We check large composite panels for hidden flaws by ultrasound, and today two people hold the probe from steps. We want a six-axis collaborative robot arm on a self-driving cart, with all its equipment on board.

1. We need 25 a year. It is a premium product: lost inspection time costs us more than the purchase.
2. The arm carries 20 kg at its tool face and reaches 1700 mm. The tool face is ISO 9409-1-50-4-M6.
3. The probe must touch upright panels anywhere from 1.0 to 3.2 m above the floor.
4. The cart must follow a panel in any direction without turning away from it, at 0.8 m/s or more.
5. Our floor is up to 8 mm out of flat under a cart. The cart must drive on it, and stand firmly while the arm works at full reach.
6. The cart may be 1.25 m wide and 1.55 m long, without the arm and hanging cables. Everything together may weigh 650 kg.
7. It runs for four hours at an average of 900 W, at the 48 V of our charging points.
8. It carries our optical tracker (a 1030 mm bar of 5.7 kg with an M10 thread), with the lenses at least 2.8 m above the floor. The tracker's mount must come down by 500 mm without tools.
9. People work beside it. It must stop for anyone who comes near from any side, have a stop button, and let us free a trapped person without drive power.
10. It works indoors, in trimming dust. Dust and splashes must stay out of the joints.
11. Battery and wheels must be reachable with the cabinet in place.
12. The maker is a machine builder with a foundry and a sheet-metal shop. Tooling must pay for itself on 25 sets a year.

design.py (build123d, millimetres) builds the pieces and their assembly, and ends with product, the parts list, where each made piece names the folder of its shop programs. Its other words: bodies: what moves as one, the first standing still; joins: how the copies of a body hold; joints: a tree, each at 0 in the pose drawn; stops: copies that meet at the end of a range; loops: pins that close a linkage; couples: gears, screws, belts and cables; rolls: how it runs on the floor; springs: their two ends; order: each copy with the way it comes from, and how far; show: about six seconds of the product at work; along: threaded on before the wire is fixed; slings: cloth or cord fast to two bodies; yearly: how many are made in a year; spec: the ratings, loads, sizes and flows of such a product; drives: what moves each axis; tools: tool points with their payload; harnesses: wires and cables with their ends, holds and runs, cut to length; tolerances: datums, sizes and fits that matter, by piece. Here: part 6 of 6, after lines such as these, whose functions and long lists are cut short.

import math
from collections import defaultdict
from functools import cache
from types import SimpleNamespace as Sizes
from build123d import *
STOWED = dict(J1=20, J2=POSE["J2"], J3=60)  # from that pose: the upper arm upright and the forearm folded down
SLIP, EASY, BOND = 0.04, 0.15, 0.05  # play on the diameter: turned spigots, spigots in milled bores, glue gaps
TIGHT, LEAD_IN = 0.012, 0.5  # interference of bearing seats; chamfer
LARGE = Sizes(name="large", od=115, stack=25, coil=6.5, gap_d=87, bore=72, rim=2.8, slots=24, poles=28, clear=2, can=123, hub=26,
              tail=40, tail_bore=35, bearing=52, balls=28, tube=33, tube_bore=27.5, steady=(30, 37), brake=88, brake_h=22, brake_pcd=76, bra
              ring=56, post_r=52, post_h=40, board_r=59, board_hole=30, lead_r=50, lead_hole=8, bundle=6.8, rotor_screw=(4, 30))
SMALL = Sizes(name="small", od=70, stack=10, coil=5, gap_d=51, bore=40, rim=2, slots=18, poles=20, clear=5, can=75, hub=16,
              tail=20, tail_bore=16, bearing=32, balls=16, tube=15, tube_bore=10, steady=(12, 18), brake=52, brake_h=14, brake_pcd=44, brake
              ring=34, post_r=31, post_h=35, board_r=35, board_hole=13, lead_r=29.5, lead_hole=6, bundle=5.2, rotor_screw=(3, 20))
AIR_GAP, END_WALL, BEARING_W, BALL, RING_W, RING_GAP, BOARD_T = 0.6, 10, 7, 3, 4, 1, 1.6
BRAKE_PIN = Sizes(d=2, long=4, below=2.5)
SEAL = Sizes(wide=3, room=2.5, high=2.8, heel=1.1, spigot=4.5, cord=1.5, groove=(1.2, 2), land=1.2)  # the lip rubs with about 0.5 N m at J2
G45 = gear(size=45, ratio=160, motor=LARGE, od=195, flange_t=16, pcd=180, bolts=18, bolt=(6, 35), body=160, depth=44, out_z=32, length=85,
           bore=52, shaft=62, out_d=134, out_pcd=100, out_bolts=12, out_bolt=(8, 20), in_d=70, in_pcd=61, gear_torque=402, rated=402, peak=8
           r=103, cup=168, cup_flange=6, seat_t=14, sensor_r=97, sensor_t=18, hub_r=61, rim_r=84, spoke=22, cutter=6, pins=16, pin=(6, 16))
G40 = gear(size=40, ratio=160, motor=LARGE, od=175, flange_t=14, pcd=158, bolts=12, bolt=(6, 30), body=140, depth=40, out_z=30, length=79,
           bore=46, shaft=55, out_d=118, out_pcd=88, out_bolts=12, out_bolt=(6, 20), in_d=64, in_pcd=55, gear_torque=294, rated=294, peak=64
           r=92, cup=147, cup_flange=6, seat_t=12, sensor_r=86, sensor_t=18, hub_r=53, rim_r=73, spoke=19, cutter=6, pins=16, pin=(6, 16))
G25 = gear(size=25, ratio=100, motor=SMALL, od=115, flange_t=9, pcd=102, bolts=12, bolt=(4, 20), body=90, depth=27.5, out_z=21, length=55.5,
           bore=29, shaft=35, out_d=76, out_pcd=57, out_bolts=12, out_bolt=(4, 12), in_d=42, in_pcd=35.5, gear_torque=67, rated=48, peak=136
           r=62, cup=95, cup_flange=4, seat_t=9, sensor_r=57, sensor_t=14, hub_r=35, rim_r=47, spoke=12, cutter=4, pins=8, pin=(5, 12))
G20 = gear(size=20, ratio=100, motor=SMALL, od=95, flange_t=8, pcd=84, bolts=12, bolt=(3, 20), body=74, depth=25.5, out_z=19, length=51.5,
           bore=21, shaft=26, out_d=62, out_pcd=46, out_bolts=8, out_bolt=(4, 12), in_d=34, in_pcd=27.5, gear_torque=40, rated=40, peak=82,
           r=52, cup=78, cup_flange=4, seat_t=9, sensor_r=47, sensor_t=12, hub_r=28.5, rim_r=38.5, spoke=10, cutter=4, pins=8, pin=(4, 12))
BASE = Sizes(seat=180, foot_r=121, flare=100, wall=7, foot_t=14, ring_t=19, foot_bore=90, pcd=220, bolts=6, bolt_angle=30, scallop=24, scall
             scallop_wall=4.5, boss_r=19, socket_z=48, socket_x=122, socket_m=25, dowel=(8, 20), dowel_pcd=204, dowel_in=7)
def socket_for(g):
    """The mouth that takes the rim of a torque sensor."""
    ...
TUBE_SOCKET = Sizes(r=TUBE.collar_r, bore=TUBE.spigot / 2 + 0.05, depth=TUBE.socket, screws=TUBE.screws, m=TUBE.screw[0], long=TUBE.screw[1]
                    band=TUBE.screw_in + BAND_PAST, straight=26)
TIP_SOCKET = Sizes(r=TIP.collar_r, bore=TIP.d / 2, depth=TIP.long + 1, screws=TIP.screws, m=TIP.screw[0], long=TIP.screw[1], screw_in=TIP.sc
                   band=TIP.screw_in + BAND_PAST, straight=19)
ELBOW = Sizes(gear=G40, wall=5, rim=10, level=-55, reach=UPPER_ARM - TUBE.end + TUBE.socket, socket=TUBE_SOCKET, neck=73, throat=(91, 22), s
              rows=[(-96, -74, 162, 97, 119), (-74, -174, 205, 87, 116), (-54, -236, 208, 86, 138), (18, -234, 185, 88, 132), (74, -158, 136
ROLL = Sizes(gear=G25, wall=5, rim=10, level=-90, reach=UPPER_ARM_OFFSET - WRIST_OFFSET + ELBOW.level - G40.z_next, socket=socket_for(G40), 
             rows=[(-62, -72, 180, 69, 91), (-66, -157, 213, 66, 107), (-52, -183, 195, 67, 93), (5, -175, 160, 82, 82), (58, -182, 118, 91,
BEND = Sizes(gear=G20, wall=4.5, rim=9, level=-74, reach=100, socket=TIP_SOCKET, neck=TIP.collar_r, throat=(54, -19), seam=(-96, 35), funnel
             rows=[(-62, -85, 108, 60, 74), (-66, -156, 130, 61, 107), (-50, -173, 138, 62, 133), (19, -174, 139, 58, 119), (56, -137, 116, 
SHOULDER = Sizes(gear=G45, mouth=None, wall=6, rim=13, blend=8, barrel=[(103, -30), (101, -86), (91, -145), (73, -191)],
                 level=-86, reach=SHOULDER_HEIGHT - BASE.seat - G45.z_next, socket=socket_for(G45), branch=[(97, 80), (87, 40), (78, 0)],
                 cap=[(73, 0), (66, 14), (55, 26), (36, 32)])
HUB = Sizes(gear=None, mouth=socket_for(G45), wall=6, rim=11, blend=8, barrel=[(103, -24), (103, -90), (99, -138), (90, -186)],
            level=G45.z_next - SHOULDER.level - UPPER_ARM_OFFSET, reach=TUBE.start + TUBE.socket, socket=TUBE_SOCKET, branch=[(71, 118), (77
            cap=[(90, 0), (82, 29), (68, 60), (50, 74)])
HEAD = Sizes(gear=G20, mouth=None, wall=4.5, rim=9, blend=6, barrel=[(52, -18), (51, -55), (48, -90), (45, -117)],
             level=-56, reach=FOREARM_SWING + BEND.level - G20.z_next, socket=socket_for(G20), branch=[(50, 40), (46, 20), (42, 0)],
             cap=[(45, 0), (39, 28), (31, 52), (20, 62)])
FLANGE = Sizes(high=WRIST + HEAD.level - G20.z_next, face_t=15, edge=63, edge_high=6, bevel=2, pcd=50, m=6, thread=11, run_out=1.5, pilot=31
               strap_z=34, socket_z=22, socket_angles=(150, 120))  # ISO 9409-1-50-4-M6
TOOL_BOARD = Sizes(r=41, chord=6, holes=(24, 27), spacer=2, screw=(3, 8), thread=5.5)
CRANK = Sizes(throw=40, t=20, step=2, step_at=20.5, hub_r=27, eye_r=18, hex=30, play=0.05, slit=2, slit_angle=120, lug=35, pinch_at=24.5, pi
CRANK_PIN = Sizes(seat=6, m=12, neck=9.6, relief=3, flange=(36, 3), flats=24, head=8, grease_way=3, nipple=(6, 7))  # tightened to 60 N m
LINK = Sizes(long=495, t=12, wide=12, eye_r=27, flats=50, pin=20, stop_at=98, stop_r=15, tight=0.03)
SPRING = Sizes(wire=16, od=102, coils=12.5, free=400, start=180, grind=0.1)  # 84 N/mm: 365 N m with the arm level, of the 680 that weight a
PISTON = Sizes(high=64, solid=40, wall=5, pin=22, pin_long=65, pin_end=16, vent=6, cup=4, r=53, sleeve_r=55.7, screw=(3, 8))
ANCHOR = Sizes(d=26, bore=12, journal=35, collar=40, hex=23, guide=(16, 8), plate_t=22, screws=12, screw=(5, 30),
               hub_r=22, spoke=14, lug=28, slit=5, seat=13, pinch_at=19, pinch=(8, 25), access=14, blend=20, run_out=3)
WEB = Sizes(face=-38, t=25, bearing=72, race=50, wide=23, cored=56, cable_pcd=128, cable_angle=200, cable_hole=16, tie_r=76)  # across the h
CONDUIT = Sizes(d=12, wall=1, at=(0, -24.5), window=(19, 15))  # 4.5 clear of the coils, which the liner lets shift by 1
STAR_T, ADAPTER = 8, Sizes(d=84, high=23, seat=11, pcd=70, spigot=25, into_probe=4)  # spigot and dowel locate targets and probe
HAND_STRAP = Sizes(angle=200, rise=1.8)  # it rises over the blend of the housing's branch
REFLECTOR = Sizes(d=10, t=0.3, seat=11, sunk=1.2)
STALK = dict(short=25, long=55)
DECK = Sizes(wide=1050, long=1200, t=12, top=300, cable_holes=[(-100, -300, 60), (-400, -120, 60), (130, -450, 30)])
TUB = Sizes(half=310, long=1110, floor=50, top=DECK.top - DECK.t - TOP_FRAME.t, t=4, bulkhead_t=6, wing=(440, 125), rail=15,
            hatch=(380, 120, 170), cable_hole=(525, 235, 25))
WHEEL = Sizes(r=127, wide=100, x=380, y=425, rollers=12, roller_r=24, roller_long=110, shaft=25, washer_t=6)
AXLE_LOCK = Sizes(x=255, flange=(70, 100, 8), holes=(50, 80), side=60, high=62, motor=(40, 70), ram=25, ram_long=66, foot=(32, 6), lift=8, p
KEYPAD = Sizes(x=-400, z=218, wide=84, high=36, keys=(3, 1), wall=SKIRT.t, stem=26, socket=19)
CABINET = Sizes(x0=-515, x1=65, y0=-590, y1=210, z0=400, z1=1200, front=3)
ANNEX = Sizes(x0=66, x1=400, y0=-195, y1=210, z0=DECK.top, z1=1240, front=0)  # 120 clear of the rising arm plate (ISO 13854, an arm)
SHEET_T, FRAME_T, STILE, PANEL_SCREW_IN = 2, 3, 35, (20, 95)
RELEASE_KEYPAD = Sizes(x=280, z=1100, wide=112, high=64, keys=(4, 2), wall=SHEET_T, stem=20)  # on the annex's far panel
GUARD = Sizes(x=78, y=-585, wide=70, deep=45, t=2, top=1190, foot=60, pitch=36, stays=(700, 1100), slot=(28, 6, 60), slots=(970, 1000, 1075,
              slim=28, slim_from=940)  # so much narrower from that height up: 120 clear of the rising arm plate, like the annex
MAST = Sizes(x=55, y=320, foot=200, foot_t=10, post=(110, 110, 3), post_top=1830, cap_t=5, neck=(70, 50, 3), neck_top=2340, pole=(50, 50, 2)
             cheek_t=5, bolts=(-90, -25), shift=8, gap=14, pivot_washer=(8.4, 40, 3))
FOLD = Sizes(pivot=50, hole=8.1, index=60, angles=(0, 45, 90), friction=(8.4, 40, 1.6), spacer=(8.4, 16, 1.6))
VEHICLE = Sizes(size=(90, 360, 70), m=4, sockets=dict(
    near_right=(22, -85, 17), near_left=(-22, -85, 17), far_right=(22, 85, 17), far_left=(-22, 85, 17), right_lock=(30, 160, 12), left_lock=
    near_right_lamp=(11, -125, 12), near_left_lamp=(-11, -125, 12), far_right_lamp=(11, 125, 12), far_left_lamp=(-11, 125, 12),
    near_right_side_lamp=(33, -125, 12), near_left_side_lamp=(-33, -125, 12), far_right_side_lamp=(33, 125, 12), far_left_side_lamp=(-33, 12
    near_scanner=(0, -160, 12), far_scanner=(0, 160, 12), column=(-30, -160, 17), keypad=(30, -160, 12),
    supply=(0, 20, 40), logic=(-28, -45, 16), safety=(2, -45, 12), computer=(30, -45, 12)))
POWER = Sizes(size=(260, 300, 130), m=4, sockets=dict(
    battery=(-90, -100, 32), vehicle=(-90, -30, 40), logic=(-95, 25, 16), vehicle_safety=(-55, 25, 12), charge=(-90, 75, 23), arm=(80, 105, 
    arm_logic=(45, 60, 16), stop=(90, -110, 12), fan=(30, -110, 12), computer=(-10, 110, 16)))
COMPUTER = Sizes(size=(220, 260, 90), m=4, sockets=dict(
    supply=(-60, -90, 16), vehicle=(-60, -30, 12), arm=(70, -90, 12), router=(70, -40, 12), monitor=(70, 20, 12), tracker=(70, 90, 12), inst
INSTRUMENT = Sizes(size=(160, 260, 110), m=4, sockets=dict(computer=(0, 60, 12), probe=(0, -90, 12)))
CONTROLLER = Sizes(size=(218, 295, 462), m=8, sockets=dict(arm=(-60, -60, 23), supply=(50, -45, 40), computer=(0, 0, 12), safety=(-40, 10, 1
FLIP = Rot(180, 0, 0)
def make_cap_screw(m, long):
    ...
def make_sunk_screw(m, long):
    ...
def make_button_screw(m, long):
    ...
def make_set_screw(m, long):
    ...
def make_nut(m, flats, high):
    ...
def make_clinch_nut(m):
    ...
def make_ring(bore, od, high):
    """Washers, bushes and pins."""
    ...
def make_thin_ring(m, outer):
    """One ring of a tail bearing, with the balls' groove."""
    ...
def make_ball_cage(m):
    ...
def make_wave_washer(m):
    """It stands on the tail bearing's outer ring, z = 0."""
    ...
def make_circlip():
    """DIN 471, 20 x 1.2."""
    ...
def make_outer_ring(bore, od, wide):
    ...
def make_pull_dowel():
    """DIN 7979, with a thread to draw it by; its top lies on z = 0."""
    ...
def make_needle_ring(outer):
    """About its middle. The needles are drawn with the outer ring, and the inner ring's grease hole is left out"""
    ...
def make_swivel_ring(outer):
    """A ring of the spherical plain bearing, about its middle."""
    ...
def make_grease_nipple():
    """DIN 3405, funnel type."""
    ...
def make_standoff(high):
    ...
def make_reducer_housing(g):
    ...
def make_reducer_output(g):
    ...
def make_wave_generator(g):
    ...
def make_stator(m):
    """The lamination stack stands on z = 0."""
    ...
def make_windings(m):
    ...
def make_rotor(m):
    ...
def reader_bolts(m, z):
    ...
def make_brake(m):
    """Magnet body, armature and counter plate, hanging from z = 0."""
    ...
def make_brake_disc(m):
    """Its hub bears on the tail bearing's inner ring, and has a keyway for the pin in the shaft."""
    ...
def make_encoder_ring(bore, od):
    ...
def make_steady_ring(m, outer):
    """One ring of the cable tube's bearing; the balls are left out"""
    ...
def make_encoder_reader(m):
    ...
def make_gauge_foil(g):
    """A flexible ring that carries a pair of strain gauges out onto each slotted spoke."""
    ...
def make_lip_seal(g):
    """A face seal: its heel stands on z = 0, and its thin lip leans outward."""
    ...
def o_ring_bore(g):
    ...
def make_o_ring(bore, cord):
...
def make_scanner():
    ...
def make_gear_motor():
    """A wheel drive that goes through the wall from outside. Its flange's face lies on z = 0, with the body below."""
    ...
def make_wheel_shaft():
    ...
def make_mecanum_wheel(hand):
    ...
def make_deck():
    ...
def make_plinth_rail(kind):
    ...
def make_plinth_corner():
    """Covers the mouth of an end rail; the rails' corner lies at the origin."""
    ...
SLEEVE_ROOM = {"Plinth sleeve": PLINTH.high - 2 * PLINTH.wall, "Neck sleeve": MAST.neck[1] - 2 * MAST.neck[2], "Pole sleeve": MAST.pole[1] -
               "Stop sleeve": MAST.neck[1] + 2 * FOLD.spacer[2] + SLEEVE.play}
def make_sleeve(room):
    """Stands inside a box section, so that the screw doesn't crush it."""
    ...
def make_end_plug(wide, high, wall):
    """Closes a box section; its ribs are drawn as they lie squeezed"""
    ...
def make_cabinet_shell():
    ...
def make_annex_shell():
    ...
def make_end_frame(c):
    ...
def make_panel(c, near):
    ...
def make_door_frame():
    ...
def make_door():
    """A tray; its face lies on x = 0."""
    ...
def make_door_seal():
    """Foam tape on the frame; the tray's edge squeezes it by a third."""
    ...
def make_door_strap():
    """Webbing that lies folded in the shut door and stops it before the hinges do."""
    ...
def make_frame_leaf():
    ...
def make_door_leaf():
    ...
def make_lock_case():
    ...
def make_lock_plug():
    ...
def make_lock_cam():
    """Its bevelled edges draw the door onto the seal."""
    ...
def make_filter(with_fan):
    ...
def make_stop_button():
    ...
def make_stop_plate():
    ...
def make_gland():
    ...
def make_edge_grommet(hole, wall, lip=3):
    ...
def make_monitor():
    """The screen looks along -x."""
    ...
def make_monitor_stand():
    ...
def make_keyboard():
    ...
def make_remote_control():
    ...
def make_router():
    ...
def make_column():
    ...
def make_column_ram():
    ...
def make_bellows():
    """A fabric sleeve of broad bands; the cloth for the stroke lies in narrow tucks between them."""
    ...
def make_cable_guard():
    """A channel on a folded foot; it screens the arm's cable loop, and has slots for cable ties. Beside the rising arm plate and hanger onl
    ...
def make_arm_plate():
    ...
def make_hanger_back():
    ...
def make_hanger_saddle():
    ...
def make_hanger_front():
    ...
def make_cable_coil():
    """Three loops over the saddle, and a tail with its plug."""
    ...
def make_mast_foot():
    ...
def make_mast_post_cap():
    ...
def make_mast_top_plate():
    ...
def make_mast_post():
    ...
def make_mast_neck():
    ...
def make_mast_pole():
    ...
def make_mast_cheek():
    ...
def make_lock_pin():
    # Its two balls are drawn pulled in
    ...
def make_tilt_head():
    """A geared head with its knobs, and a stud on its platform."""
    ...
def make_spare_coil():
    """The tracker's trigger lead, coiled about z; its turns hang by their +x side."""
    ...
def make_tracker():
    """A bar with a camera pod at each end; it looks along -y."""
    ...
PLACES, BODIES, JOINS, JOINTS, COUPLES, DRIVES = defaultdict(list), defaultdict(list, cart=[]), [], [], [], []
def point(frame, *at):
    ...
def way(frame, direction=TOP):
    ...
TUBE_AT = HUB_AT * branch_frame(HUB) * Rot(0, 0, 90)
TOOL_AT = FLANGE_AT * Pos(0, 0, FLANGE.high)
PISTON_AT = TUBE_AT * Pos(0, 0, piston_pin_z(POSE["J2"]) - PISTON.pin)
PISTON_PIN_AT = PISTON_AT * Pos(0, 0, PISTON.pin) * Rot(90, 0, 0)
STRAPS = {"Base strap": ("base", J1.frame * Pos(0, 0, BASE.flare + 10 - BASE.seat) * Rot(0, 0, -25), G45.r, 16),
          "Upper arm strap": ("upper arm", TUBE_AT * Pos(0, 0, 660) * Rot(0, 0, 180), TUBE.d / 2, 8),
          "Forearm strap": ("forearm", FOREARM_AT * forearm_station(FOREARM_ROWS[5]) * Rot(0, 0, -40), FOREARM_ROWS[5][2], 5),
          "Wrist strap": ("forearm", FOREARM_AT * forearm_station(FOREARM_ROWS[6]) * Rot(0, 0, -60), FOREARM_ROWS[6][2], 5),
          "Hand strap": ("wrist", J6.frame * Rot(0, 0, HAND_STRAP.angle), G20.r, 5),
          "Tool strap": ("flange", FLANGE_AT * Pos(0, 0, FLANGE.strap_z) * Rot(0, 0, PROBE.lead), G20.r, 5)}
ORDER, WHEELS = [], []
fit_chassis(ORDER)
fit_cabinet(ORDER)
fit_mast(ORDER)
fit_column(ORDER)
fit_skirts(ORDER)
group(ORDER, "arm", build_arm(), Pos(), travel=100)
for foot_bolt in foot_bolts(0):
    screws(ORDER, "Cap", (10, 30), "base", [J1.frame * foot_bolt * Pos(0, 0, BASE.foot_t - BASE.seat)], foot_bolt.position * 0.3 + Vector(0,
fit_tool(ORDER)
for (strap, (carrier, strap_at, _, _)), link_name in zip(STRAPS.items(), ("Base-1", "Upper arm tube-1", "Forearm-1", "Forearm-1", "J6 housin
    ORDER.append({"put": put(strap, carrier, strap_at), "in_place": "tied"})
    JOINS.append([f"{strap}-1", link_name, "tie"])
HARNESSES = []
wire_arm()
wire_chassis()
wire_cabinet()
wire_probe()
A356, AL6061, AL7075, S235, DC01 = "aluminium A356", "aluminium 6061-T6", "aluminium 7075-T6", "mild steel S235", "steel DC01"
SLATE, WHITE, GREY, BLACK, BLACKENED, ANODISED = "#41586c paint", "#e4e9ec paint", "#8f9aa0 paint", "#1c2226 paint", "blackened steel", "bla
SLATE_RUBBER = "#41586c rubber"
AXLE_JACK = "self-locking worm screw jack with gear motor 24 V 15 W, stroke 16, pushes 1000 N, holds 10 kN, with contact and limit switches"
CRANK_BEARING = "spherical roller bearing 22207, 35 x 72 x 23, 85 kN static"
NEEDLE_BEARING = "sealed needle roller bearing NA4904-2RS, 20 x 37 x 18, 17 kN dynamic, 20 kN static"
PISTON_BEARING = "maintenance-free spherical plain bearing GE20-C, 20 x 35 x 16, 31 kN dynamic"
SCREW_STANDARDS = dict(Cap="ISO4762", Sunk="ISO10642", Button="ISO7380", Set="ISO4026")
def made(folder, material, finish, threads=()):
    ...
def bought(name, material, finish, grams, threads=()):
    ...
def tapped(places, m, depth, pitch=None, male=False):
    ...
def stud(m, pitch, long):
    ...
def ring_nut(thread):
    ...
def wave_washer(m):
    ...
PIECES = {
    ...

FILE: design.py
    "Tube bearing inner ring large": bought("thin section bearing 6706, 30 x 37 x 4, 1.1 kN", "bearing steel", "ground steel", 3.5),
    "Tube bearing outer ring large": bought("thin section bearing 6706, 30 x 37 x 4, 1.1 kN", "bearing steel", "ground steel", 4.5),
    "Brake large": bought("hollow spring-applied brake 5 N m, 48 V 12 W, 88 x 22", "steel", "blackened steel", 560, tapped(reader_bolts(LARGE, -LARGE.brake_h), 2, 7)),
    "Brake disc large": bought("hollow spring-applied brake 5 N m, 48 V 12 W, 88 x 22", "steel", "steel", 90),
    "Motor encoder ring large": bought(f"magnetic encoder ring {LARGE.ring}, bore {LARGE.tail}, 17 bit", "stainless steel", "dark grey steel", 45),
    "Output encoder ring large": bought(f"magnetic encoder ring {LARGE.ring}, bore {LARGE.steady[0]}, absolute 20 bit", "stainless steel", "dark grey steel", 60),
    "Encoder reader large": bought(f"twin encoder read head for {LARGE.ring} mm rings, with battery-free turn counter, 3.3 V, SSI", "PBT", "black plastic", 5),
    "Standoff large": bought(f"male-female hexagon standoff M3 x {LARGE.post_h} + 6", "brass", "brass", 8, stud(3, 0.5, 6) + tapped([Pos(0, 0, LARGE.post_h)], 3, 10)),
    "Driver board large": made("driver_board_large", "FR4", "green"),
    "Board grommet large": bought(f"slit cable grommet {LARGE.board_hole}", "rubber EPDM", "black rubber", 6),
    "Wire grommet large": bought(f"slit cable grommet {LARGE.tube_bore}", "rubber EPDM", "black rubber", 6),
    "Motor stator small": bought("frameless torque motor 70 x 10, bore 40, 0.75 N m, 48 V, 3700 rpm", "laminated silicon steel", "steel", 89),
    "Motor windings small": bought("frameless torque motor 70 x 10, bore 40, 0.75 N m, 48 V, 3700 rpm", "copper, potted", "copper", 103),
    "Motor rotor small": bought("frameless torque motor 70 x 10, bore 40, 0.75 N m, 48 V, 3700 rpm", "steel ring with neodymium magnets", "nickel", 72),
    "Tail bearing inner ring small": bought("thin section bearing 20 x 32 x 7, radial, 2.3 kN", "bearing steel", "ground steel", 7.1),
    "Tail bearing outer ring small": bought("thin section bearing 20 x 32 x 7, radial, 2.3 kN", "bearing steel", "ground steel", 9),
    "Tail bearing balls small": bought("thin section bearing 20 x 32 x 7, radial, 2.3 kN", "steel balls in a brass cage", "brass", 2),
    "Wave washer small": wave_washer(SMALL),
    "Tube bearing inner ring small": bought("thin section bearing 6701, 12 x 18 x 4, 0.9 kN", "bearing steel", "ground steel", 1.3),
    "Tube bearing outer ring small": bought("thin section bearing 6701, 12 x 18 x 4, 0.9 kN", "bearing steel", "ground steel", 1.8),
    "Brake small": bought("hollow spring-applied brake 0.8 N m, 48 V 6 W, 52 x 14", "steel", "blackened steel", 130, tapped(reader_bolts(SMALL, -SMALL.brake_h), 2, 7)),
    "Brake disc small": bought("hollow spring-applied brake 0.8 N m, 48 V 6 W, 52 x 14", "steel", "steel", 25),
    "Motor encoder ring small": bought(f"magnetic encoder ring {SMALL.ring}, bore {SMALL.tail}, 17 bit", "stainless steel", "dark grey steel", 20),
    "Output encoder ring small": bought(f"magnetic encoder ring {SMALL.ring}, bore {SMALL.steady[0]}, absolute 20 bit", "stainless steel", "dark grey steel", 25),
    "Encoder reader small": bought(f"twin encoder read head for {SMALL.ring} mm rings, with battery-free turn counter, 3.3 V, SSI", "PBT", "black plastic", 5),
    "Standoff small": bought(f"male-female hexagon standoff M3 x {SMALL.post_h} + 6", "brass", "brass", 7, stud(3, 0.5, 6) + tapped([Pos(0, 0, SMALL.post_h)], 3, 10)),
    "Driver board small": made("driver_board_small", "FR4", "green"),
    "Board grommet small": bought(f"slit cable grommet {SMALL.board_hole}", "rubber EPDM", "black rubber", 1),
    "Wire grommet small": bought(f"slit cable grommet {SMALL.tube_bore}", "rubber EPDM", "black rubber", 1),
    "Tie mount": bought("self-adhesive cable tie mount 19 x 19", "PA6", "black plastic", 0.8),
    "Shaft grommet": bought("slit cable grommet 12, wide", "rubber EPDM", "black rubber", 1),
    "Conduit grommet": bought("slit cable grommet 10", "rubber EPDM", "black rubber", 0.6),
    "Torque amplifier board": made("torque_amplifier_board", "FR4", "green"),
    "Brake pin": {"bought": f"ISO2338 {BRAKE_PIN.d}x{BRAKE_PIN.long}"},
    "Anchor plate": made("anchor_plate", "alloy steel 42CrMo4", SLATE),
    "Anchor shaft": made("anchor_shaft", "alloy steel 42CrMo4", BLACKENED),
    "Crank": made("crank", "alloy steel 42CrMo4", BLACKENED, tapped([Pos(CRANK.throw, 0, 0) * FLIP], CRANK_PIN.m, CRANK.t - CRANK.step - CRANK_PIN.seat)),
    "Crank bearing inner ring": bought(CRANK_BEARING, "bearing steel", "ground steel", 150),
    "Crank bearing outer ring": bought(CRANK_BEARING, "bearing steel", "ground steel", 290),
    "Wire guide": bought("bell-mouthed cable bush 11 x 16 x 8", "PTFE", "white plastic", 2),
    "Blanking plug": bought(f"flush blanking plug {ANCHOR.access}", "rubber EPDM", SLATE_RUBBER, 1),
    "Cover band 45": made("cover_band_45", "rubber EPDM", SLATE_RUBBER),
    "Cover band 40": made("cover_band_40", "rubber EPDM", SLATE_RUBBER),
    "Cover band 25": made("cover_band_25", "rubber EPDM", SLATE_RUBBER),
    "Cover band 20": made("cover_band_20", "rubber EPDM", SLATE_RUBBER),
    "Cover band tube": made("cover_band_tube", "rubber EPDM", SLATE_RUBBER),
    "Cover band tip": made("cover_band_tip", "rubber EPDM", SLATE_RUBBER),
    "Cover band elbow": made("cover_band_elbow", "rubber EPDM", SLATE_RUBBER),
    "Tube dowel": bought("hardened pull dowel 10 m6 x 20, with an M6 draw thread", "steel", "ground steel", 10),
    "Balancer link": made("balancer_link", "structural steel S355", BLACKENED),
    "Needle bearing outer ring": bought(NEEDLE_BEARING, "bearing steel", "ground steel", 55),
    "Needle bearing inner ring": bought(NEEDLE_BEARING, "bearing steel", "ground steel", 24),
    "Piston bearing outer ring": bought(PISTON_BEARING, "bearing steel", "ground steel", 32),
    "Piston bearing inner ring": bought(PISTON_BEARING, "bearing steel", "ground steel", 33),
    "Grease nipple": bought("funnel grease nipple M6", "steel", "zinc steel", 2, stud(CRANK_PIN.nipple[0], 1, 5)),

    "Piston": made("piston", AL6061, "aluminium"),
    "Piston sleeve": made("piston_sleeve", "acetal (POM)", "white plastic"),
    "Piston pin": {"bought": f"ISO2338 {LINK.pin}x{PISTON.pin_long}"},
    "Balance spring": made("balance_spring", "spring steel", BLACKENED),
    "Spring seat": made("spring_seat", AL6061, "aluminium"),
    "Tube plug": made("tube_plug", AL6061, "aluminium"),
    "Conduit": made("conduit", AL6061, "aluminium"),
    "Tool dowel": bought("hardened diamond locating pin 6 x 12, shank p6", "steel", "ground steel", 2),
    "Probe dowel": {"bought": "ISO2338 6x20"},
    "Tool adapter": made("tool_adapter", AL6061, ANODISED),
    "Target plate": made("target_plate", AL6061, ANODISED),
    "Target stalk short": made("target_stalk_short", AL6061, ANODISED),
    "Target stalk long": made("target_stalk_long", AL6061, ANODISED),
    "Target ball": bought("reflector target ball 44, M5 stud", "acetal", "#171c21 plastic", 45, stud(5, 0.8, 7)),
    "Reflector": bought("self-adhesive retroreflective target dot 10", "PVC", "white plastic", 0.03),
    "Probe head": bought("dry-coupled ultrasonic probe head with sprung shoe", "aluminium", "#27333d paint", 1300),
    "Probe shoe": bought("dry-coupled ultrasonic probe head with sprung shoe", "acetal", "#2c6172 plastic", 150),
    "Base strap": bought("hook-and-loop cable strap for the base", "fabric webbing", "black rubber", 8),
    "Upper arm strap": bought("hook-and-loop cable strap for the upper arm", "fabric webbing", "black rubber", 8),
    "Forearm strap": bought("hook-and-loop cable strap for the forearm", "fabric webbing", "black rubber", 8),
    "Wrist strap": bought("hook-and-loop cable strap for the wrist", "fabric webbing", "black rubber", 8),
    "Hand strap": bought("hook-and-loop cable strap for the hand", "fabric webbing", "black rubber", 8),
    "Tool strap": bought("hook-and-loop cable strap for the tool", "fabric webbing", "black rubber", 8),
    "Ring nut 40": ring_nut(40),
    "Ring nut 30": ring_nut(30),
    "Ring nut 20": ring_nut(20),
    "Ring nut 12": ring_nut(12),
    "Crank pin": made("crank_pin", "alloy steel 42CrMo4", BLACKENED,
                      tapped([Pos(0, 0, CRANK_PIN_FOOT - CRANK_PIN.relief)], CRANK_PIN.m, CRANK_PIN_FOOT - CRANK_PIN.relief - CRANK_PIN_TIP, male=True)),
    "Axle cheek": made("axle_cheek", S235, BLACK),
    "Axle end plate": made("axle_end_plate", S235, BLACK),
    "Axle bearer": made("axle_bearer", S235, BLACK),
    "Axle pin": made("axle_pin", "stainless steel 303", "stainless steel"),
    "Axle bush": bought("flanged plain bush 20 x 23 x 11.5, PTFE lined", "bronze", "bronze", 13),
    "Axle circlip": bought("retaining ring for a 20 mm shaft, 1.2 thick", "spring steel", BLACKENED, 1.3) | {"flexible": True},
    "Outrigger": made("outrigger", S235, BLACK),
    "Scanner bracket": made("scanner_bracket", S235, BLACK),
    "Plinth corner": made("plinth_corner", DC01, BLACK),
    "Tool board": made("tool_board", "FR4", "green"),
    "Board spacer": bought(f"spacer 3.2 x 6 x {TOOL_BOARD.spacer}", "brass", "nickel", 0.3),
    "Stop bar": made("stop_bar", "alloy steel 42CrMo4", BLACKENED),
    "Spring liner": made("spring_liner", "acetal (POM)", "white plastic"),
    "Side panel": made("side_panel", DC01, BLACK),
    "Axle pad": made("axle_pad", S235, BLACK),
    "Axle lock": bought(AXLE_JACK, "aluminium", BLACK, 950),
    "Axle lock ram": bought(AXLE_JACK, "steel", "bright steel", 270),
    "Release keypad": bought("clip-in CAN keypad 24 V 1 W with M8 socket: a hold-to-run brake release key for each arm axis and the lift, and an enabling key", "PA6", "dark grey plastic", 110),
    **{name: {"bought": f"{SCREW_STANDARDS[name.split()[0]]} {name.split()[2].rstrip(',')}"} for name in PLACES if " screw M" in name},
}


def copies(name, piece):
    return [place * piece for place in PLACES[name]]


if __name__ == "__main__":
    assembly = Compound(children=[
        *copies("Chassis tub", make_tub()),  # Chassis tub
        *copies("Bulkhead", make_bulkhead()),  # Bulkhead
        *copies("Top frame", make_top_frame()),  # Top frame
        *copies("Wheel pad", make_wheel_pad()),  # Wheel pad
        *copies("Axle cheek", make_axle_cheek()),  # Axle cheek
        *copies("Axle end plate", make_axle_end_plate()),  # Axle end plate
        *copies("Axle pad", make_axle_pad()),  # Axle pad
        *copies("Axle lock", make_axle_lock()),  # Axle lock
        *copies("Axle lock ram", make_axle_lock_ram()),  # Axle lock ram
        *copies("Axle bearer", make_axle_bearer()),  # Axle bearer
        *copies("Axle pin", make_axle_pin()),  # Axle pin
        *copies("Axle bush", make_axle_bush()),  # Axle bush
        *copies("Axle circlip", make_circlip()),  # Axle circlip
        *copies("Outrigger", make_outrigger()),  # Outrigger
        *copies("Scanner bracket", make_scanner_bracket()),  # Scanner bracket
        *copies("Battery rail", make_battery_rail()),  # Battery rail
        *copies("Near skirt", make_skirt(near=True)),  # Near skirt
        *copies("Far skirt", make_skirt(near=False)),  # Far skirt
        *copies("Side panel", make_side_panel()),  # Side panel
        *copies("Deck", make_deck()),  # Deck
        *copies("Wheel gear motor", make_gear_motor()),  # Wheel gear motor
        *copies("Wheel shaft", make_wheel_shaft()),  # Wheel shaft
        *copies("Mecanum wheel left", make_mecanum_wheel(-1)),  # Mecanum wheel left
        *copies("Mecanum wheel right", make_mecanum_wheel(1)),  # Mecanum wheel right
        *copies("Hub washer", make_ring(10.5, 40, WHEEL.washer_t)),  # Hub washer
        *copies("Tub grommet", make_edge_grommet(TUB.cable_hole[2], TUB.t, lip=0.8)),  # Tub grommet
        *copies("Plinth sleeve", make_sleeve(SLEEVE_ROOM["Plinth sleeve"])),  # Plinth sleeve
        *copies("Neck sleeve", make_sleeve(SLEEVE_ROOM["Neck sleeve"])),  # Neck sleeve
        *copies("Pole sleeve", make_sleeve(SLEEVE_ROOM["Pole sleeve"])),  # Pole sleeve
        *copies("Stop sleeve", make_sleeve(SLEEVE_ROOM["Stop sleeve"])),  # Stop sleeve
        *copies("Clinch nut M4", make_clinch_nut(4)),  # Clinch nut M4
        *copies("Clinch nut M6", make_clinch_nut(6)),  # Clinch nut M6
        *copies("Deck grommet 60", make_edge_grommet(60, DECK.t)),  # Deck grommet 60
        *copies("Deck grommet 30", make_edge_grommet(30, DECK.t)),  # Deck grommet 30
        *copies("Skirt post", make_skirt_post()),  # Skirt post
        *copies("Keypad", make_keypad(KEYPAD)),  # Keypad
        *copies("Release keypad", make_keypad(RELEASE_KEYPAD)),  # Release keypad
        *copies("Outlet filter", make_filter(with_fan=False)),  # Outlet filter
        *copies("Charge socket", make_panel_socket(22, 30, 12, 22)),  # Charge socket
        *copies("Door seal", make_door_seal()),  # Door seal
        *copies("Door strap", make_door_strap()),  # Door strap
        *copies("Strap nut", make_nut(6, 10, 5.2)),  # Strap nut
        *copies("Neck plug", make_end_plug(*MAST.neck)),  # Neck plug
        *copies("Plinth corner", make_plinth_corner()),  # Plinth corner
        *copies("Guard spacer", make_ring(4.3, 12, GUARD.x - CABINET.x1)),  # Guard spacer
        *copies("Battery", make_battery()),  # Battery
        *copies("Vehicle controller", make_unit(VEHICLE)),  # Vehicle controller
        *copies("Safety scanner", make_scanner()),  # Safety scanner
        *copies("Lamp", make_lamp()),  # Lamp
        *copies("Plinth end rail", make_plinth_rail("end")),  # Plinth end rail
        *copies("Plinth side rail", make_plinth_rail("side")),  # Plinth side rail
        *copies("Cabinet shell", make_cabinet_shell()),  # Cabinet shell
        *copies("Cabinet end frame", make_end_frame(CABINET)),  # Cabinet end frame
        *copies("Cabinet near panel", make_panel(CABINET, near=True)),  # Cabinet near panel
        *copies("Cabinet far panel", make_panel(CABINET, near=False)),  # Cabinet far panel
        *copies("Annex shell", make_annex_shell()),  # Annex shell
        *copies("Annex end frame", make_end_frame(ANNEX)),  # Annex end frame
        *copies("Annex near panel", make_panel(ANNEX, near=True)),  # Annex near panel
        *copies("Annex far panel", make_panel(ANNEX, near=False)),  # Annex far panel
        *copies("Door frame", make_door_frame()),  # Door frame
        *copies("Door", make_door()),  # Door
        *copies("Hinge frame leaf", make_frame_leaf()),  # Hinge frame leaf
        *copies("Hinge door leaf", make_door_leaf()),  # Hinge door leaf
        *copies("Lock case", make_lock_case()),  # Lock case
        *copies("Lock plug", make_lock_plug()),  # Lock plug
        *copies("Lock cam", make_lock_cam()),  # Lock cam
        *copies("Cable guard", make_cable_guard()),  # Cable guard
        *copies("Filter fan", make_filter(with_fan=True)),  # Filter fan
        *copies("Emergency stop button", make_stop_button()),  # Emergency stop button
        *copies("Stop button plate", make_stop_plate()),  # Stop button plate
        *copies("Panel nut", make_nut(22, 28, 5)),  # Panel nut
        *copies("Cable gland", make_gland()),  # Cable gland
        *copies("Gland nut", make_nut(32, 41, 7)),  # Gland nut
        *copies("Edge grommet 60", make_edge_grommet(60, SHEET_T)),  # Edge grommet 60
        *copies("Edge grommet 30", make_edge_grommet(30, SHEET_T)),  # Edge grommet 30
        *copies("Power unit", make_unit(POWER)),  # Power unit
        *copies("Computer", make_unit(COMPUTER)),  # Computer
        *copies("Ultrasonic instrument", make_unit(INSTRUMENT)),  # Ultrasonic instrument
        *copies("Arm controller", make_unit(CONTROLLER)),  # Arm controller
        *copies("Monitor", make_monitor()),  # Monitor
        *copies("Monitor stand", make_monitor_stand()),  # Monitor stand
        *copies("Keyboard", make_keyboard()),  # Keyboard
        *copies("Remote control", make_remote_control()),  # Remote control
        *copies("Router", make_router()),  # Router
        *copies("Mast foot", make_mast_foot()),  # Mast foot
        *copies("Mast post", make_mast_post()),  # Mast post
        *copies("Mast post cap", make_mast_post_cap()),  # Mast post cap
        *copies("Mast neck", make_mast_neck()),  # Mast neck
        *copies("Mast cheek", make_mast_cheek()),  # Mast cheek
        *copies("Mast pole", make_mast_pole()),  # Mast pole
        *copies("Mast top plate", make_mast_top_plate()),  # Mast top plate
        *copies("Nut M8", make_nut(8, 13, 6.8)),  # Nut M8
        *copies("Pivot washer", make_ring(*MAST.pivot_washer)),  # Pivot washer
        *copies("Cheek washer", make_ring(*FOLD.spacer)),  # Cheek washer
        *copies("Friction washer", make_ring(*FOLD.friction)),  # Friction washer
        *copies("Lock pin", make_lock_pin()),  # Lock pin
        *copies("Head stud", make_set_screw(10, 25)),  # Head stud
        *copies("Tilt head", make_tilt_head()),  # Tilt head
        *copies("Optical tracker", make_tracker()),  # Optical tracker
        *copies("Spare coil", make_spare_coil()),  # Spare coil
        *copies("Lifting column", make_column()),  # Lifting column
        *copies("Lifting column ram", make_column_ram()),  # Lifting column ram
        *copies("Bellows", make_bellows()),  # Bellows
        *copies("Arm plate", make_arm_plate()),  # Arm plate
        *copies("Base dowel", make_ring(0, *BASE.dowel)),  # Base dowel
        *copies("Hanger back", make_hanger_back()),  # Hanger back
        *copies("Hanger saddle", make_hanger_saddle()),  # Hanger saddle
        *copies("Hanger front", make_hanger_front()),  # Hanger front
        *copies("Cable coil", make_cable_coil()),  # Cable coil
        *copies("Base", make_base()),  # Base
        *copies("Shoulder housing", make_housing(SHOULDER)),  # Shoulder housing
        *copies("Shoulder cap", make_cap(SHOULDER)),  # Shoulder cap
        *copies("Shoulder gasket", make_gasket(SHOULDER)),  # Shoulder gasket
        *copies("Upper arm hub", make_housing(HUB)),  # Upper arm hub
        *copies("Hub cap", make_cap(HUB)),  # Hub cap
        *copies("Hub gasket", make_gasket(HUB)),  # Hub gasket
        *copies("Elbow housing", make_knuckle(ELBOW)),  # Elbow housing
        *copies("Elbow cap", make_knuckle_cap(ELBOW)),  # Elbow cap
        *copies("Elbow gasket", make_knuckle_gasket(ELBOW)),  # Elbow gasket
        *copies("J4 housing", make_knuckle(ROLL)),  # J4 housing
        *copies("J4 cap", make_knuckle_cap(ROLL)),  # J4 cap
        *copies("J4 gasket", make_knuckle_gasket(ROLL)),  # J4 gasket
        *copies("J5 housing", make_knuckle(BEND)),  # J5 housing
        *copies("J5 cap", make_knuckle_cap(BEND)),  # J5 cap
        *copies("J5 gasket", make_knuckle_gasket(BEND)),  # J5 gasket
        *copies("J6 housing", make_housing(HEAD)),  # J6 housing
        *copies("J6 cap", make_cap(HEAD)),  # J6 cap
        *copies("J6 gasket", make_gasket(HEAD)),  # J6 gasket
        *copies("Upper arm tube", make_upper_arm_tube()),  # Upper arm tube
        *copies("Forearm", make_forearm()),  # Forearm
        *copies("Tool flange", make_tool_flange()),  # Tool flange
        *copies("Base socket", make_panel_socket(BASE.socket_m, 30, 18, 16)),  # Base socket
        *copies("Tool socket", make_panel_socket(8, 10, 5, 9)),  # Tool socket
        *copies("Tool board", make_tool_board()),  # Tool board
        *copies("Board spacer", make_ring(3.2, 6, TOOL_BOARD.spacer)),  # Board spacer
        *copies("Reducer housing 45", make_reducer_housing(G45)),  # Reducer housing 45
        *copies("Reducer output 45", make_reducer_output(G45)),  # Reducer output 45
        *copies("Wave generator 45", make_wave_generator(G45)),  # Wave generator 45
        *copies("Motor housing 45", make_motor_housing(G45)),  # Motor housing 45
        *copies("Rotor shaft 45", make_rotor_shaft(G45)),  # Rotor shaft 45
        *copies("Torque sensor 45", make_torque_sensor(G45)),  # Torque sensor 45
        *copies("Cable tube 45", make_cable_tube(G45)),  # Cable tube 45
        *copies("Seal ring 45", make_seal_ring(G45)),  # Seal ring 45
        *copies("O-ring 45", make_o_ring(o_ring_bore(G45) + 0.3, SEAL.cord)),  # O-ring 45
        *copies("Lip seal 45", make_lip_seal(G45)),  # Lip seal 45
        *copies("Strain gauge foil 45", make_gauge_foil(G45)),  # Strain gauge foil 45
        *copies("Reducer housing 40", make_reducer_housing(G40)),  # Reducer housing 40
        *copies("Reducer output 40", make_reducer_output(G40)),  # Reducer output 40
        *copies("Wave generator 40", make_wave_generator(G40)),  # Wave generator 40
        *copies("Motor housing 40", make_motor_housing(G40)),  # Motor housing 40
        *copies("Rotor shaft 40", make_rotor_shaft(G40)),  # Rotor shaft 40
        *copies("Torque sensor 40", make_torque_sensor(G40)),  # Torque sensor 40
        *copies("Cable tube 40", make_cable_tube(G40)),  # Cable tube 40
        *copies("Seal ring 40", make_seal_ring(G40)),  # Seal ring 40
        *copies("O-ring 40", make_o_ring(o_ring_bore(G40) + 0.3, SEAL.cord)),  # O-ring 40
        *copies("Lip seal 40", make_lip_seal(G40)),  # Lip seal 40
        *copies("Strain gauge foil 40", make_gauge_foil(G40)),  # Strain gauge foil 40
        *copies("Reducer housing 25", make_reducer_housing(G25)),  # Reducer housing 25
        *copies("Reducer output 25", make_reducer_output(G25)),  # Reducer output 25
        *copies("Wave generator 25", make_wave_generator(G25)),  # Wave generator 25
        *copies("Motor housing 25", make_motor_housing(G25)),  # Motor housing 25
        *copies("Rotor shaft 25", make_rotor_shaft(G25)),  # Rotor shaft 25
        *copies("Torque sensor 25", make_torque_sensor(G25)),  # Torque sensor 25
        *copies("Cable tube 25", make_cable_tube(G25)),  # Cable tube 25
        *copies("Seal ring 25", make_seal_ring(G25)),  # Seal ring 25
        *copies("O-ring 25", make_o_ring(o_ring_bore(G25) + 0.3, SEAL.cord)),  # O-ring 25
        *copies("Lip seal 25", make_lip_seal(G25)),  # Lip seal 25
        *copies("Strain gauge foil 25", make_gauge_foil(G25)),  # Strain gauge foil 25
        *copies("Reducer housing 20", make_reducer_housing(G20)),  # Reducer housing 20
        *copies("Reducer output 20", make_reducer_output(G20)),  # Reducer output 20
        *copies("Wave generator 20", make_wave_generator(G20)),  # Wave generator 20
        *copies("Motor housing 20", make_motor_housing(G20)),  # Motor housing 20
        *copies("Rotor shaft 20", make_rotor_shaft(G20)),  # Rotor shaft 20
        *copies("Torque sensor 20", make_torque_sensor(G20)),  # Torque sensor 20
        *copies("Cable tube 20", make_cable_tube(G20)),  # Cable tube 20
        *copies("Seal ring 20", make_seal_ring(G20)),  # Seal ring 20
        *copies("O-ring 20", make_o_ring(o_ring_bore(G20) + 0.3, SEAL.cord)),  # O-ring 20
        *copies("Lip seal 20", make_lip_seal(G20)),  # Lip seal 20
        *copies("Strain gauge foil 20", make_gauge_foil(G20)),  # Strain gauge foil 20
        *copies("Motor stator large", make_stator(LARGE)),  # Motor stator large
        *copies("Motor windings large", make_windings(LARGE)),  # Motor windings large
        *copies("Motor rotor large", make_rotor(LARGE)),  # Motor rotor large
        *copies("Tail bearing inner ring large", make_thin_ring(LARGE, outer=False)),  # Tail bearing inner ring large
        *copies("Tail bearing outer ring large", make_thin_ring(LARGE, outer=True)),  # Tail bearing outer ring large
        *copies("Tail bearing balls large", make_ball_cage(LARGE)),  # Tail bearing balls large
        *copies("Wave washer large", make_wave_washer(LARGE)),  # Wave washer large
        *copies("Tube bearing inner ring large", make_steady_ring(LARGE, outer=False)),  # Tube bearing inner ring large
        *copies("Tube bearing outer ring large", make_steady_ring(LARGE, outer=True)),  # Tube bearing outer ring large
        *copies("Brake large", make_brake(LARGE)),  # Brake large
        *copies("Brake disc large", make_brake_disc(LARGE)),  # Brake disc large
        *copies("Motor encoder ring large", make_encoder_ring(LARGE.tail, LARGE.ring)),  # Motor encoder ring large
        *copies("Output encoder ring large", make_encoder_ring(LARGE.steady[0], LARGE.ring)),  # Output encoder ring large
        *copies("Encoder reader large", make_encoder_reader(LARGE)),  # Encoder reader large
        *copies("Standoff large", make_standoff(LARGE.post_h)),  # Standoff large
        *copies("Driver board large", make_driver_board(LARGE)),  # Driver board large
        *copies("Board grommet large", make_grommet(LARGE.board_hole, LARGE.bundle)),  # Board grommet large
        *copies("Wire grommet large", make_grommet(LARGE.tube_bore, LARGE.bundle)),  # Wire grommet large
        *copies("Motor stator small", make_stator(SMALL)),  # Motor stator small
        *copies("Motor windings small", make_windings(SMALL)),  # Motor windings small
        *copies("Motor rotor small", make_rotor(SMALL)),  # Motor rotor small
        *copies("Tail bearing inner ring small", make_thin_ring(SMALL, outer=False)),  # Tail bearing inner ring small
        *copies("Tail bearing outer ring small", make_thin_ring(SMALL, outer=True)),  # Tail bearing outer ring small
        *copies("Tail bearing balls small", make_ball_cage(SMALL)),  # Tail bearing balls small
        *copies("Wave washer small", make_wave_washer(SMALL)),  # Wave washer small
        *copies("Tube bearing inner ring small", make_steady_ring(SMALL, outer=False)),  # Tube bearing inner ring small
        *copies("Tube bearing outer ring small", make_steady_ring(SMALL, outer=True)),  # Tube bearing outer ring small
        *copies("Brake small", make_brake(SMALL)),  # Brake small
        *copies("Brake disc small", make_brake_disc(SMALL)),  # Brake disc small
        *copies("Motor encoder ring small", make_encoder_ring(SMALL.tail, SMALL.ring)),  # Motor encoder ring small
        *copies("Output encoder ring small", make_encoder_ring(SMALL.steady[0], SMALL.ring)),  # Output encoder ring small
        *copies("Encoder reader small", make_encoder_reader(SMALL)),  # Encoder reader small
        *copies("Standoff small", make_standoff(SMALL.post_h)),  # Standoff small
        *copies("Driver board small", make_driver_board(SMALL)),  # Driver board small
        *copies("Board grommet small", make_grommet(SMALL.board_hole, SMALL.bundle)),  # Board grommet small
        *copies("Wire grommet small", make_grommet(SMALL.tube_bore, SMALL.bundle)),  # Wire grommet small
        *copies("Tie mount", make_tie_mount()),  # Tie mount
        *copies("Shaft grommet", make_grommet(ANCHOR.bore, LARGE.bundle)),  # Shaft grommet
        *copies("Conduit grommet", make_grommet(CONDUIT.d - 2 * CONDUIT.wall, LARGE.bundle)),  # Conduit grommet
        *copies("Torque amplifier board", make_amplifier_board()),  # Torque amplifier board
        *copies("Brake pin", make_ring(0, BRAKE_PIN.d, BRAKE_PIN.long)),  # Brake pin
        *copies("Ring nut 40", make_ring_nut(40)),  # Ring nut 40
        *copies("Ring nut 30", make_ring_nut(30)),  # Ring nut 30
        *copies("Ring nut 20", make_ring_nut(20)),  # Ring nut 20
        *copies("Ring nut 12", make_ring_nut(12)),  # Ring nut 12
        *copies("Anchor plate", make_anchor_plate()),  # Anchor plate
        *copies("Anchor shaft", make_anchor_shaft()),  # Anchor shaft
        *copies("Crank", make_crank()),  # Crank
        *copies("Crank bearing inner ring", make_ring(ANCHOR.journal, WEB.race, WEB.wide)),  # Crank bearing inner ring
        *copies("Crank bearing outer ring", make_outer_ring(WEB.race + 0.5, WEB.bearing, WEB.wide)),  # Crank bearing outer ring
        *copies("Blanking plug", make_ring(0, ANCHOR.access + 0.2, 6)),  # Blanking plug
        *copies("Wire guide", make_wire_guide()),  # Wire guide
        *copies("Cover band 45", make_cover_band(socket_for(G45))),  # Cover band 45
        *copies("Cover band 40", make_cover_band(socket_for(G40))),  # Cover band 40
        *copies("Cover band 25", make_cover_band(socket_for(G25))),  # Cover band 25
        *copies("Cover band 20", make_cover_band(socket_for(G20))),  # Cover band 20
        *copies("Cover band tube", make_cover_band(TUBE_SOCKET)),  # Cover band tube
        *copies("Cover band tip", make_cover_band(TIP_SOCKET)),  # Cover band tip
        *copies("Cover band elbow", make_elbow_collar()),  # Cover band elbow
        *copies("Crank pin", make_crank_pin()),  # Crank pin
        *copies("Grease nipple", make_grease_nipple()),  # Grease nipple
        *copies("Stop bar", make_stop_bar()),  # Stop bar
        *copies("Balancer link", make_link()),  # Balancer link
        *copies("Needle bearing outer ring", make_needle_ring(outer=True)),  # Needle bearing outer ring
        *copies("Needle bearing inner ring", make_needle_ring(outer=False)),  # Needle bearing inner ring
        *copies("Piston bearing outer ring", make_swivel_ring(outer=True)),  # Piston bearing outer ring
        *copies("Piston bearing inner ring", make_swivel_ring(outer=False)),  # Piston bearing inner ring
        *copies("Piston", make_piston()),  # Piston
        *copies("Piston sleeve", make_piston_sleeve()),  # Piston sleeve
        *copies("Piston pin", make_ring(0, LINK.pin, PISTON.pin_long)),  # Piston pin
        *copies("Balance spring", make_balance_spring()),  # Balance spring
        *copies("Spring seat", make_spring_seat()),  # Spring seat
        *copies("Spring liner", make_spring_liner()),  # Spring liner
        *copies("Tube dowel", make_pull_dowel()),  # Tube dowel
        *copies("Tube plug", make_tube_plug()),  # Tube plug
        *copies("Conduit", make_conduit()),  # Conduit
        *copies("Tool dowel", make_diamond_pin()),  # Tool dowel
        *copies("Probe dowel", make_ring(0, FLANGE.pin, 20)),  # Probe dowel
        *copies("Tool adapter", make_tool_adapter()),  # Tool adapter
        *copies("Target plate", make_target_plate()),  # Target plate
        *copies("Target stalk short", make_stalk(STALK["short"])),  # Target stalk short
        *copies("Target stalk long", make_stalk(STALK["long"])),  # Target stalk long
        *copies("Target ball", make_target_ball()),  # Target ball
        *copies("Reflector", make_ring(0, REFLECTOR.d, REFLECTOR.t)),  # Reflector
        *copies("Probe head", make_probe()),  # Probe head
        *copies("Probe shoe", make_probe_shoe()),  # Probe shoe
        *copies("Base strap", make_strap(*STRAPS["Base strap"][2:])),  # Base strap
        *copies("Upper arm strap", make_strap(*STRAPS["Upper arm strap"][2:])),  # Upper arm strap
        *copies("Forearm strap", make_strap(*STRAPS["Forearm strap"][2:])),  # Forearm strap
        *copies("Wrist strap", make_strap(*STRAPS["Wrist strap"][2:])),  # Wrist strap
        *copies("Hand strap", make_strap(*STRAPS["Hand strap"][2:], HAND_STRAP.rise, -HAND_STRAP.angle)),  # Hand strap
        *copies("Tool strap", make_strap(*STRAPS["Tool strap"][2:])),  # Tool strap
        *copies("Button screw M5x8, nylon patch", make_button_screw(5, 8)),  # Button screw M5x8, nylon patch
        *copies("Button screw M6x10, thread lock", make_button_screw(6, 10)),  # Button screw M6x10, thread lock

        *copies("Button screw M6x12, thread lock", make_button_screw(6, 12)),  # Button screw M6x12, thread lock
        *copies("Button screw M6x12, nylon patch", make_button_screw(6, 12)),  # Button screw M6x12, nylon patch
        *copies("Button screw M6x16, thread lock", make_button_screw(6, 16)),  # Button screw M6x16, thread lock
        *copies("Cap screw M2x6, thread lock", make_cap_screw(2, 6)),  # Cap screw M2x6, thread lock
        *copies("Cap screw M2x20, thread lock", make_cap_screw(2, 20)),  # Cap screw M2x20, thread lock
        *copies("Cap screw M3x8, thread lock", make_cap_screw(3, 8)),  # Cap screw M3x8, thread lock
        *copies("Cap screw M3x10, thread lock", make_cap_screw(3, 10)),  # Cap screw M3x10, thread lock
        *copies("Cap screw M3x20, thread lock", make_cap_screw(3, 20)),  # Cap screw M3x20, thread lock
        *copies("Cap screw M4x8, thread lock", make_cap_screw(4, 8)),  # Cap screw M4x8, thread lock
        *copies("Cap screw M4x10, thread lock", make_cap_screw(4, 10)),  # Cap screw M4x10, thread lock
        *copies("Cap screw M4x12, thread lock", make_cap_screw(4, 12)),  # Cap screw M4x12, thread lock
        *copies("Cap screw M4x20, thread lock", make_cap_screw(4, 20)),  # Cap screw M4x20, thread lock
        *copies("Cap screw M4x30, thread lock", make_cap_screw(4, 30)),  # Cap screw M4x30, thread lock
        *copies("Cap screw M5x10, thread lock", make_cap_screw(5, 10)),  # Cap screw M5x10, thread lock
        *copies("Cap screw M5x10, nylon patch", make_cap_screw(5, 10)),  # Cap screw M5x10, nylon patch
        *copies("Cap screw M5x12, thread lock", make_cap_screw(5, 12)),  # Cap screw M5x12, thread lock
        *copies("Cap screw M5x16, thread lock", make_cap_screw(5, 16)),  # Cap screw M5x16, thread lock
        *copies("Cap screw M6x16, thread lock", make_cap_screw(6, 16)),  # Cap screw M6x16, thread lock
        *copies("Cap screw M6x20, thread lock", make_cap_screw(6, 20)),  # Cap screw M6x20, thread lock
        *copies("Cap screw M6x30, thread lock", make_cap_screw(6, 30)),  # Cap screw M6x30, thread lock
        *copies("Cap screw M6x35, thread lock", make_cap_screw(6, 35)),  # Cap screw M6x35, thread lock
        *copies("Cap screw M8x16, thread lock", make_cap_screw(8, 16)),  # Cap screw M8x16, thread lock
        *copies("Cap screw M8x20, thread lock", make_cap_screw(8, 20)),  # Cap screw M8x20, thread lock
        *copies("Cap screw M8x25, thread lock", make_cap_screw(8, 25)),  # Cap screw M8x25, thread lock
        *copies("Cap screw M8x75, thread lock", make_cap_screw(8, 75)),  # Cap screw M8x75, thread lock
        *copies("Cap screw M8x110, thread lock", make_cap_screw(8, 110)),  # Cap screw M8x110, thread lock
        *copies("Cap screw M10x20, thread lock", make_cap_screw(10, 20)),  # Cap screw M10x20, thread lock
        *copies("Cap screw M10x30, thread lock", make_cap_screw(10, 30)),  # Cap screw M10x30, thread lock
        *copies("Cap screw M10x35, thread lock", make_cap_screw(10, 35)),  # Cap screw M10x35, thread lock
        *copies("Cap screw M10x50, thread lock", make_cap_screw(10, 50)),  # Cap screw M10x50, thread lock
        *copies("Set screw M8x40, nylon patch", make_set_screw(8, 40)),  # Set screw M8x40, nylon patch
        *copies("Sunk screw M3x8, thread lock", make_sunk_screw(3, 8)),  # Sunk screw M3x8, thread lock
        *copies("Sunk screw M4x12, thread lock", make_sunk_screw(4, 12)),  # Sunk screw M4x12, thread lock
        *copies("Sunk screw M5x12, thread lock", make_sunk_screw(5, 12)),  # Sunk screw M5x12, thread lock
        *copies("Sunk screw M5x16, thread lock", make_sunk_screw(5, 16)),  # Sunk screw M5x16, thread lock
        *copies("Sunk screw M5x30, thread lock", make_sunk_screw(5, 30)),  # Sunk screw M5x30, thread lock
        *copies("Sunk screw M6x16, thread lock", make_sunk_screw(6, 16)),  # Sunk screw M6x16, thread lock
        *copies("Sunk screw M6x20, thread lock", make_sunk_screw(6, 20)),  # Sunk screw M6x20, thread lock
        *copies("Sunk screw M8x20, thread lock", make_sunk_screw(8, 20)),  # Sunk screw M8x20, thread lock
    ])

product = {
    "name": "Mobile inspection cobot: six-axis collaborative robot arm on a lifting column and mecanum cart",
    "yearly": 25,
    "pieces": PIECES,
    "bodies": BODIES,
    "joins": JOINS,
    "joints": JOINTS,
    "stops": [{"joint": "mast fold", "at": end, "between": ["Mast pole-1", "Stop sleeve-1"]} for end in (0, FOLD.angles[-1])],
    "couples": COUPLES,
    "drives": DRIVES,
    "loops": [{"between": ["link", "piston"], "at": point(PISTON_PIN_AT, 0, 0, 0), "axis": way(PISTON_PIN_AT)}],
    "springs": [{"copy": "Balance spring-1", "from": ["upper arm", point(TUBE_AT, 0, 0, SPRING.start)], "to": ["piston", point(PISTON_AT, 0, 0, 0)]}],
    "slings": [["Bellows-1", "cart", "base"], ["Door strap-1", "cart", "door"]],
    "rolls": {"along": [0, 1, 0], "wheels": WHEELS},  # the rollers, drawn with their wheels, also take it sideways and turn it on the spot
    "tools": [{"on": "Tool flange-1", "at": point(TOOL_AT, 0, 0, 0), "payload_kg": 20}],  # at the flange; the probe and its targets are part of it
    "tolerances": {f"Rotor shaft {g.size}": {"features": [{"at": [(g.motor.tail + TIGHT) / 2, 0, g.z_bearing + BEARING_W / 2], "size": "js6"}]} for g in (G45, G40, G25, G20)}
    | {piece: {"features": [{"at": [FLANGE.pcd / 2, 0, z], "position": 0.02}, *edge]} for piece, z, edge in (
        ("Tool flange", FLANGE.high - FLANGE.pin_depth / 2, [{"at": [FLANGE.edge / 2, 0, FLANGE.high - FLANGE.edge_high / 2], "size": "h8"}]),
        ("Tool adapter", ADAPTER.high / 2, []))}
    | {f"Motor housing {g.size}": {"features": [{"at": [(g.motor.bearing + SLIP / 2) / 2, 0, g.z_bearing + BEARING_W / 2], "size": "H7"}]} for g in (G45, G40, G25, G20)}
    | {"together": [["Tool adapter", "Target plate"], ["Upper arm hub", "Spring seat"], ["Elbow housing", "Tube plug"],
                    *([piece, "Upper arm tube"] for piece in ("Upper arm hub", "Spring seat", "Elbow housing", "Tube plug"))]},
    "harnesses": HARNESSES,
    "order": ORDER,
    "show": [{"move": STOWED, "seconds": 1.2},
             {"move": {f"{side} axle lock": AXLE_LOCK.lift for side in AXLE_LOCKS}, "seconds": 0.3},
             {"move": {"roll": 300}, "seconds": 0.9},
             {"move": {f"{side} axle lock": 0 for side in AXLE_LOCKS}, "seconds": 0.3},
             {"move": {"J1": 60, "J2": -10, "J3": -35, "J4": 110, "J5": 15, "J6": 200, "lift": 280}, "seconds": 1.6},
             {"move": {"J1": 25, "J2": 20, "J3": 20, "J4": 40, "J5": 30, "J6": 90, "lift": 120}, "seconds": 1.4},
             {"move": {"J1": 0, "J2": 0, "J3": 0, "J4": 0, "J5": 0, "J6": 0, "lift": 0}, "seconds": 1.2}],
    "spec": {"grams": 530000, "volts": 48, "watts": 900, "run_hours": 4},
}
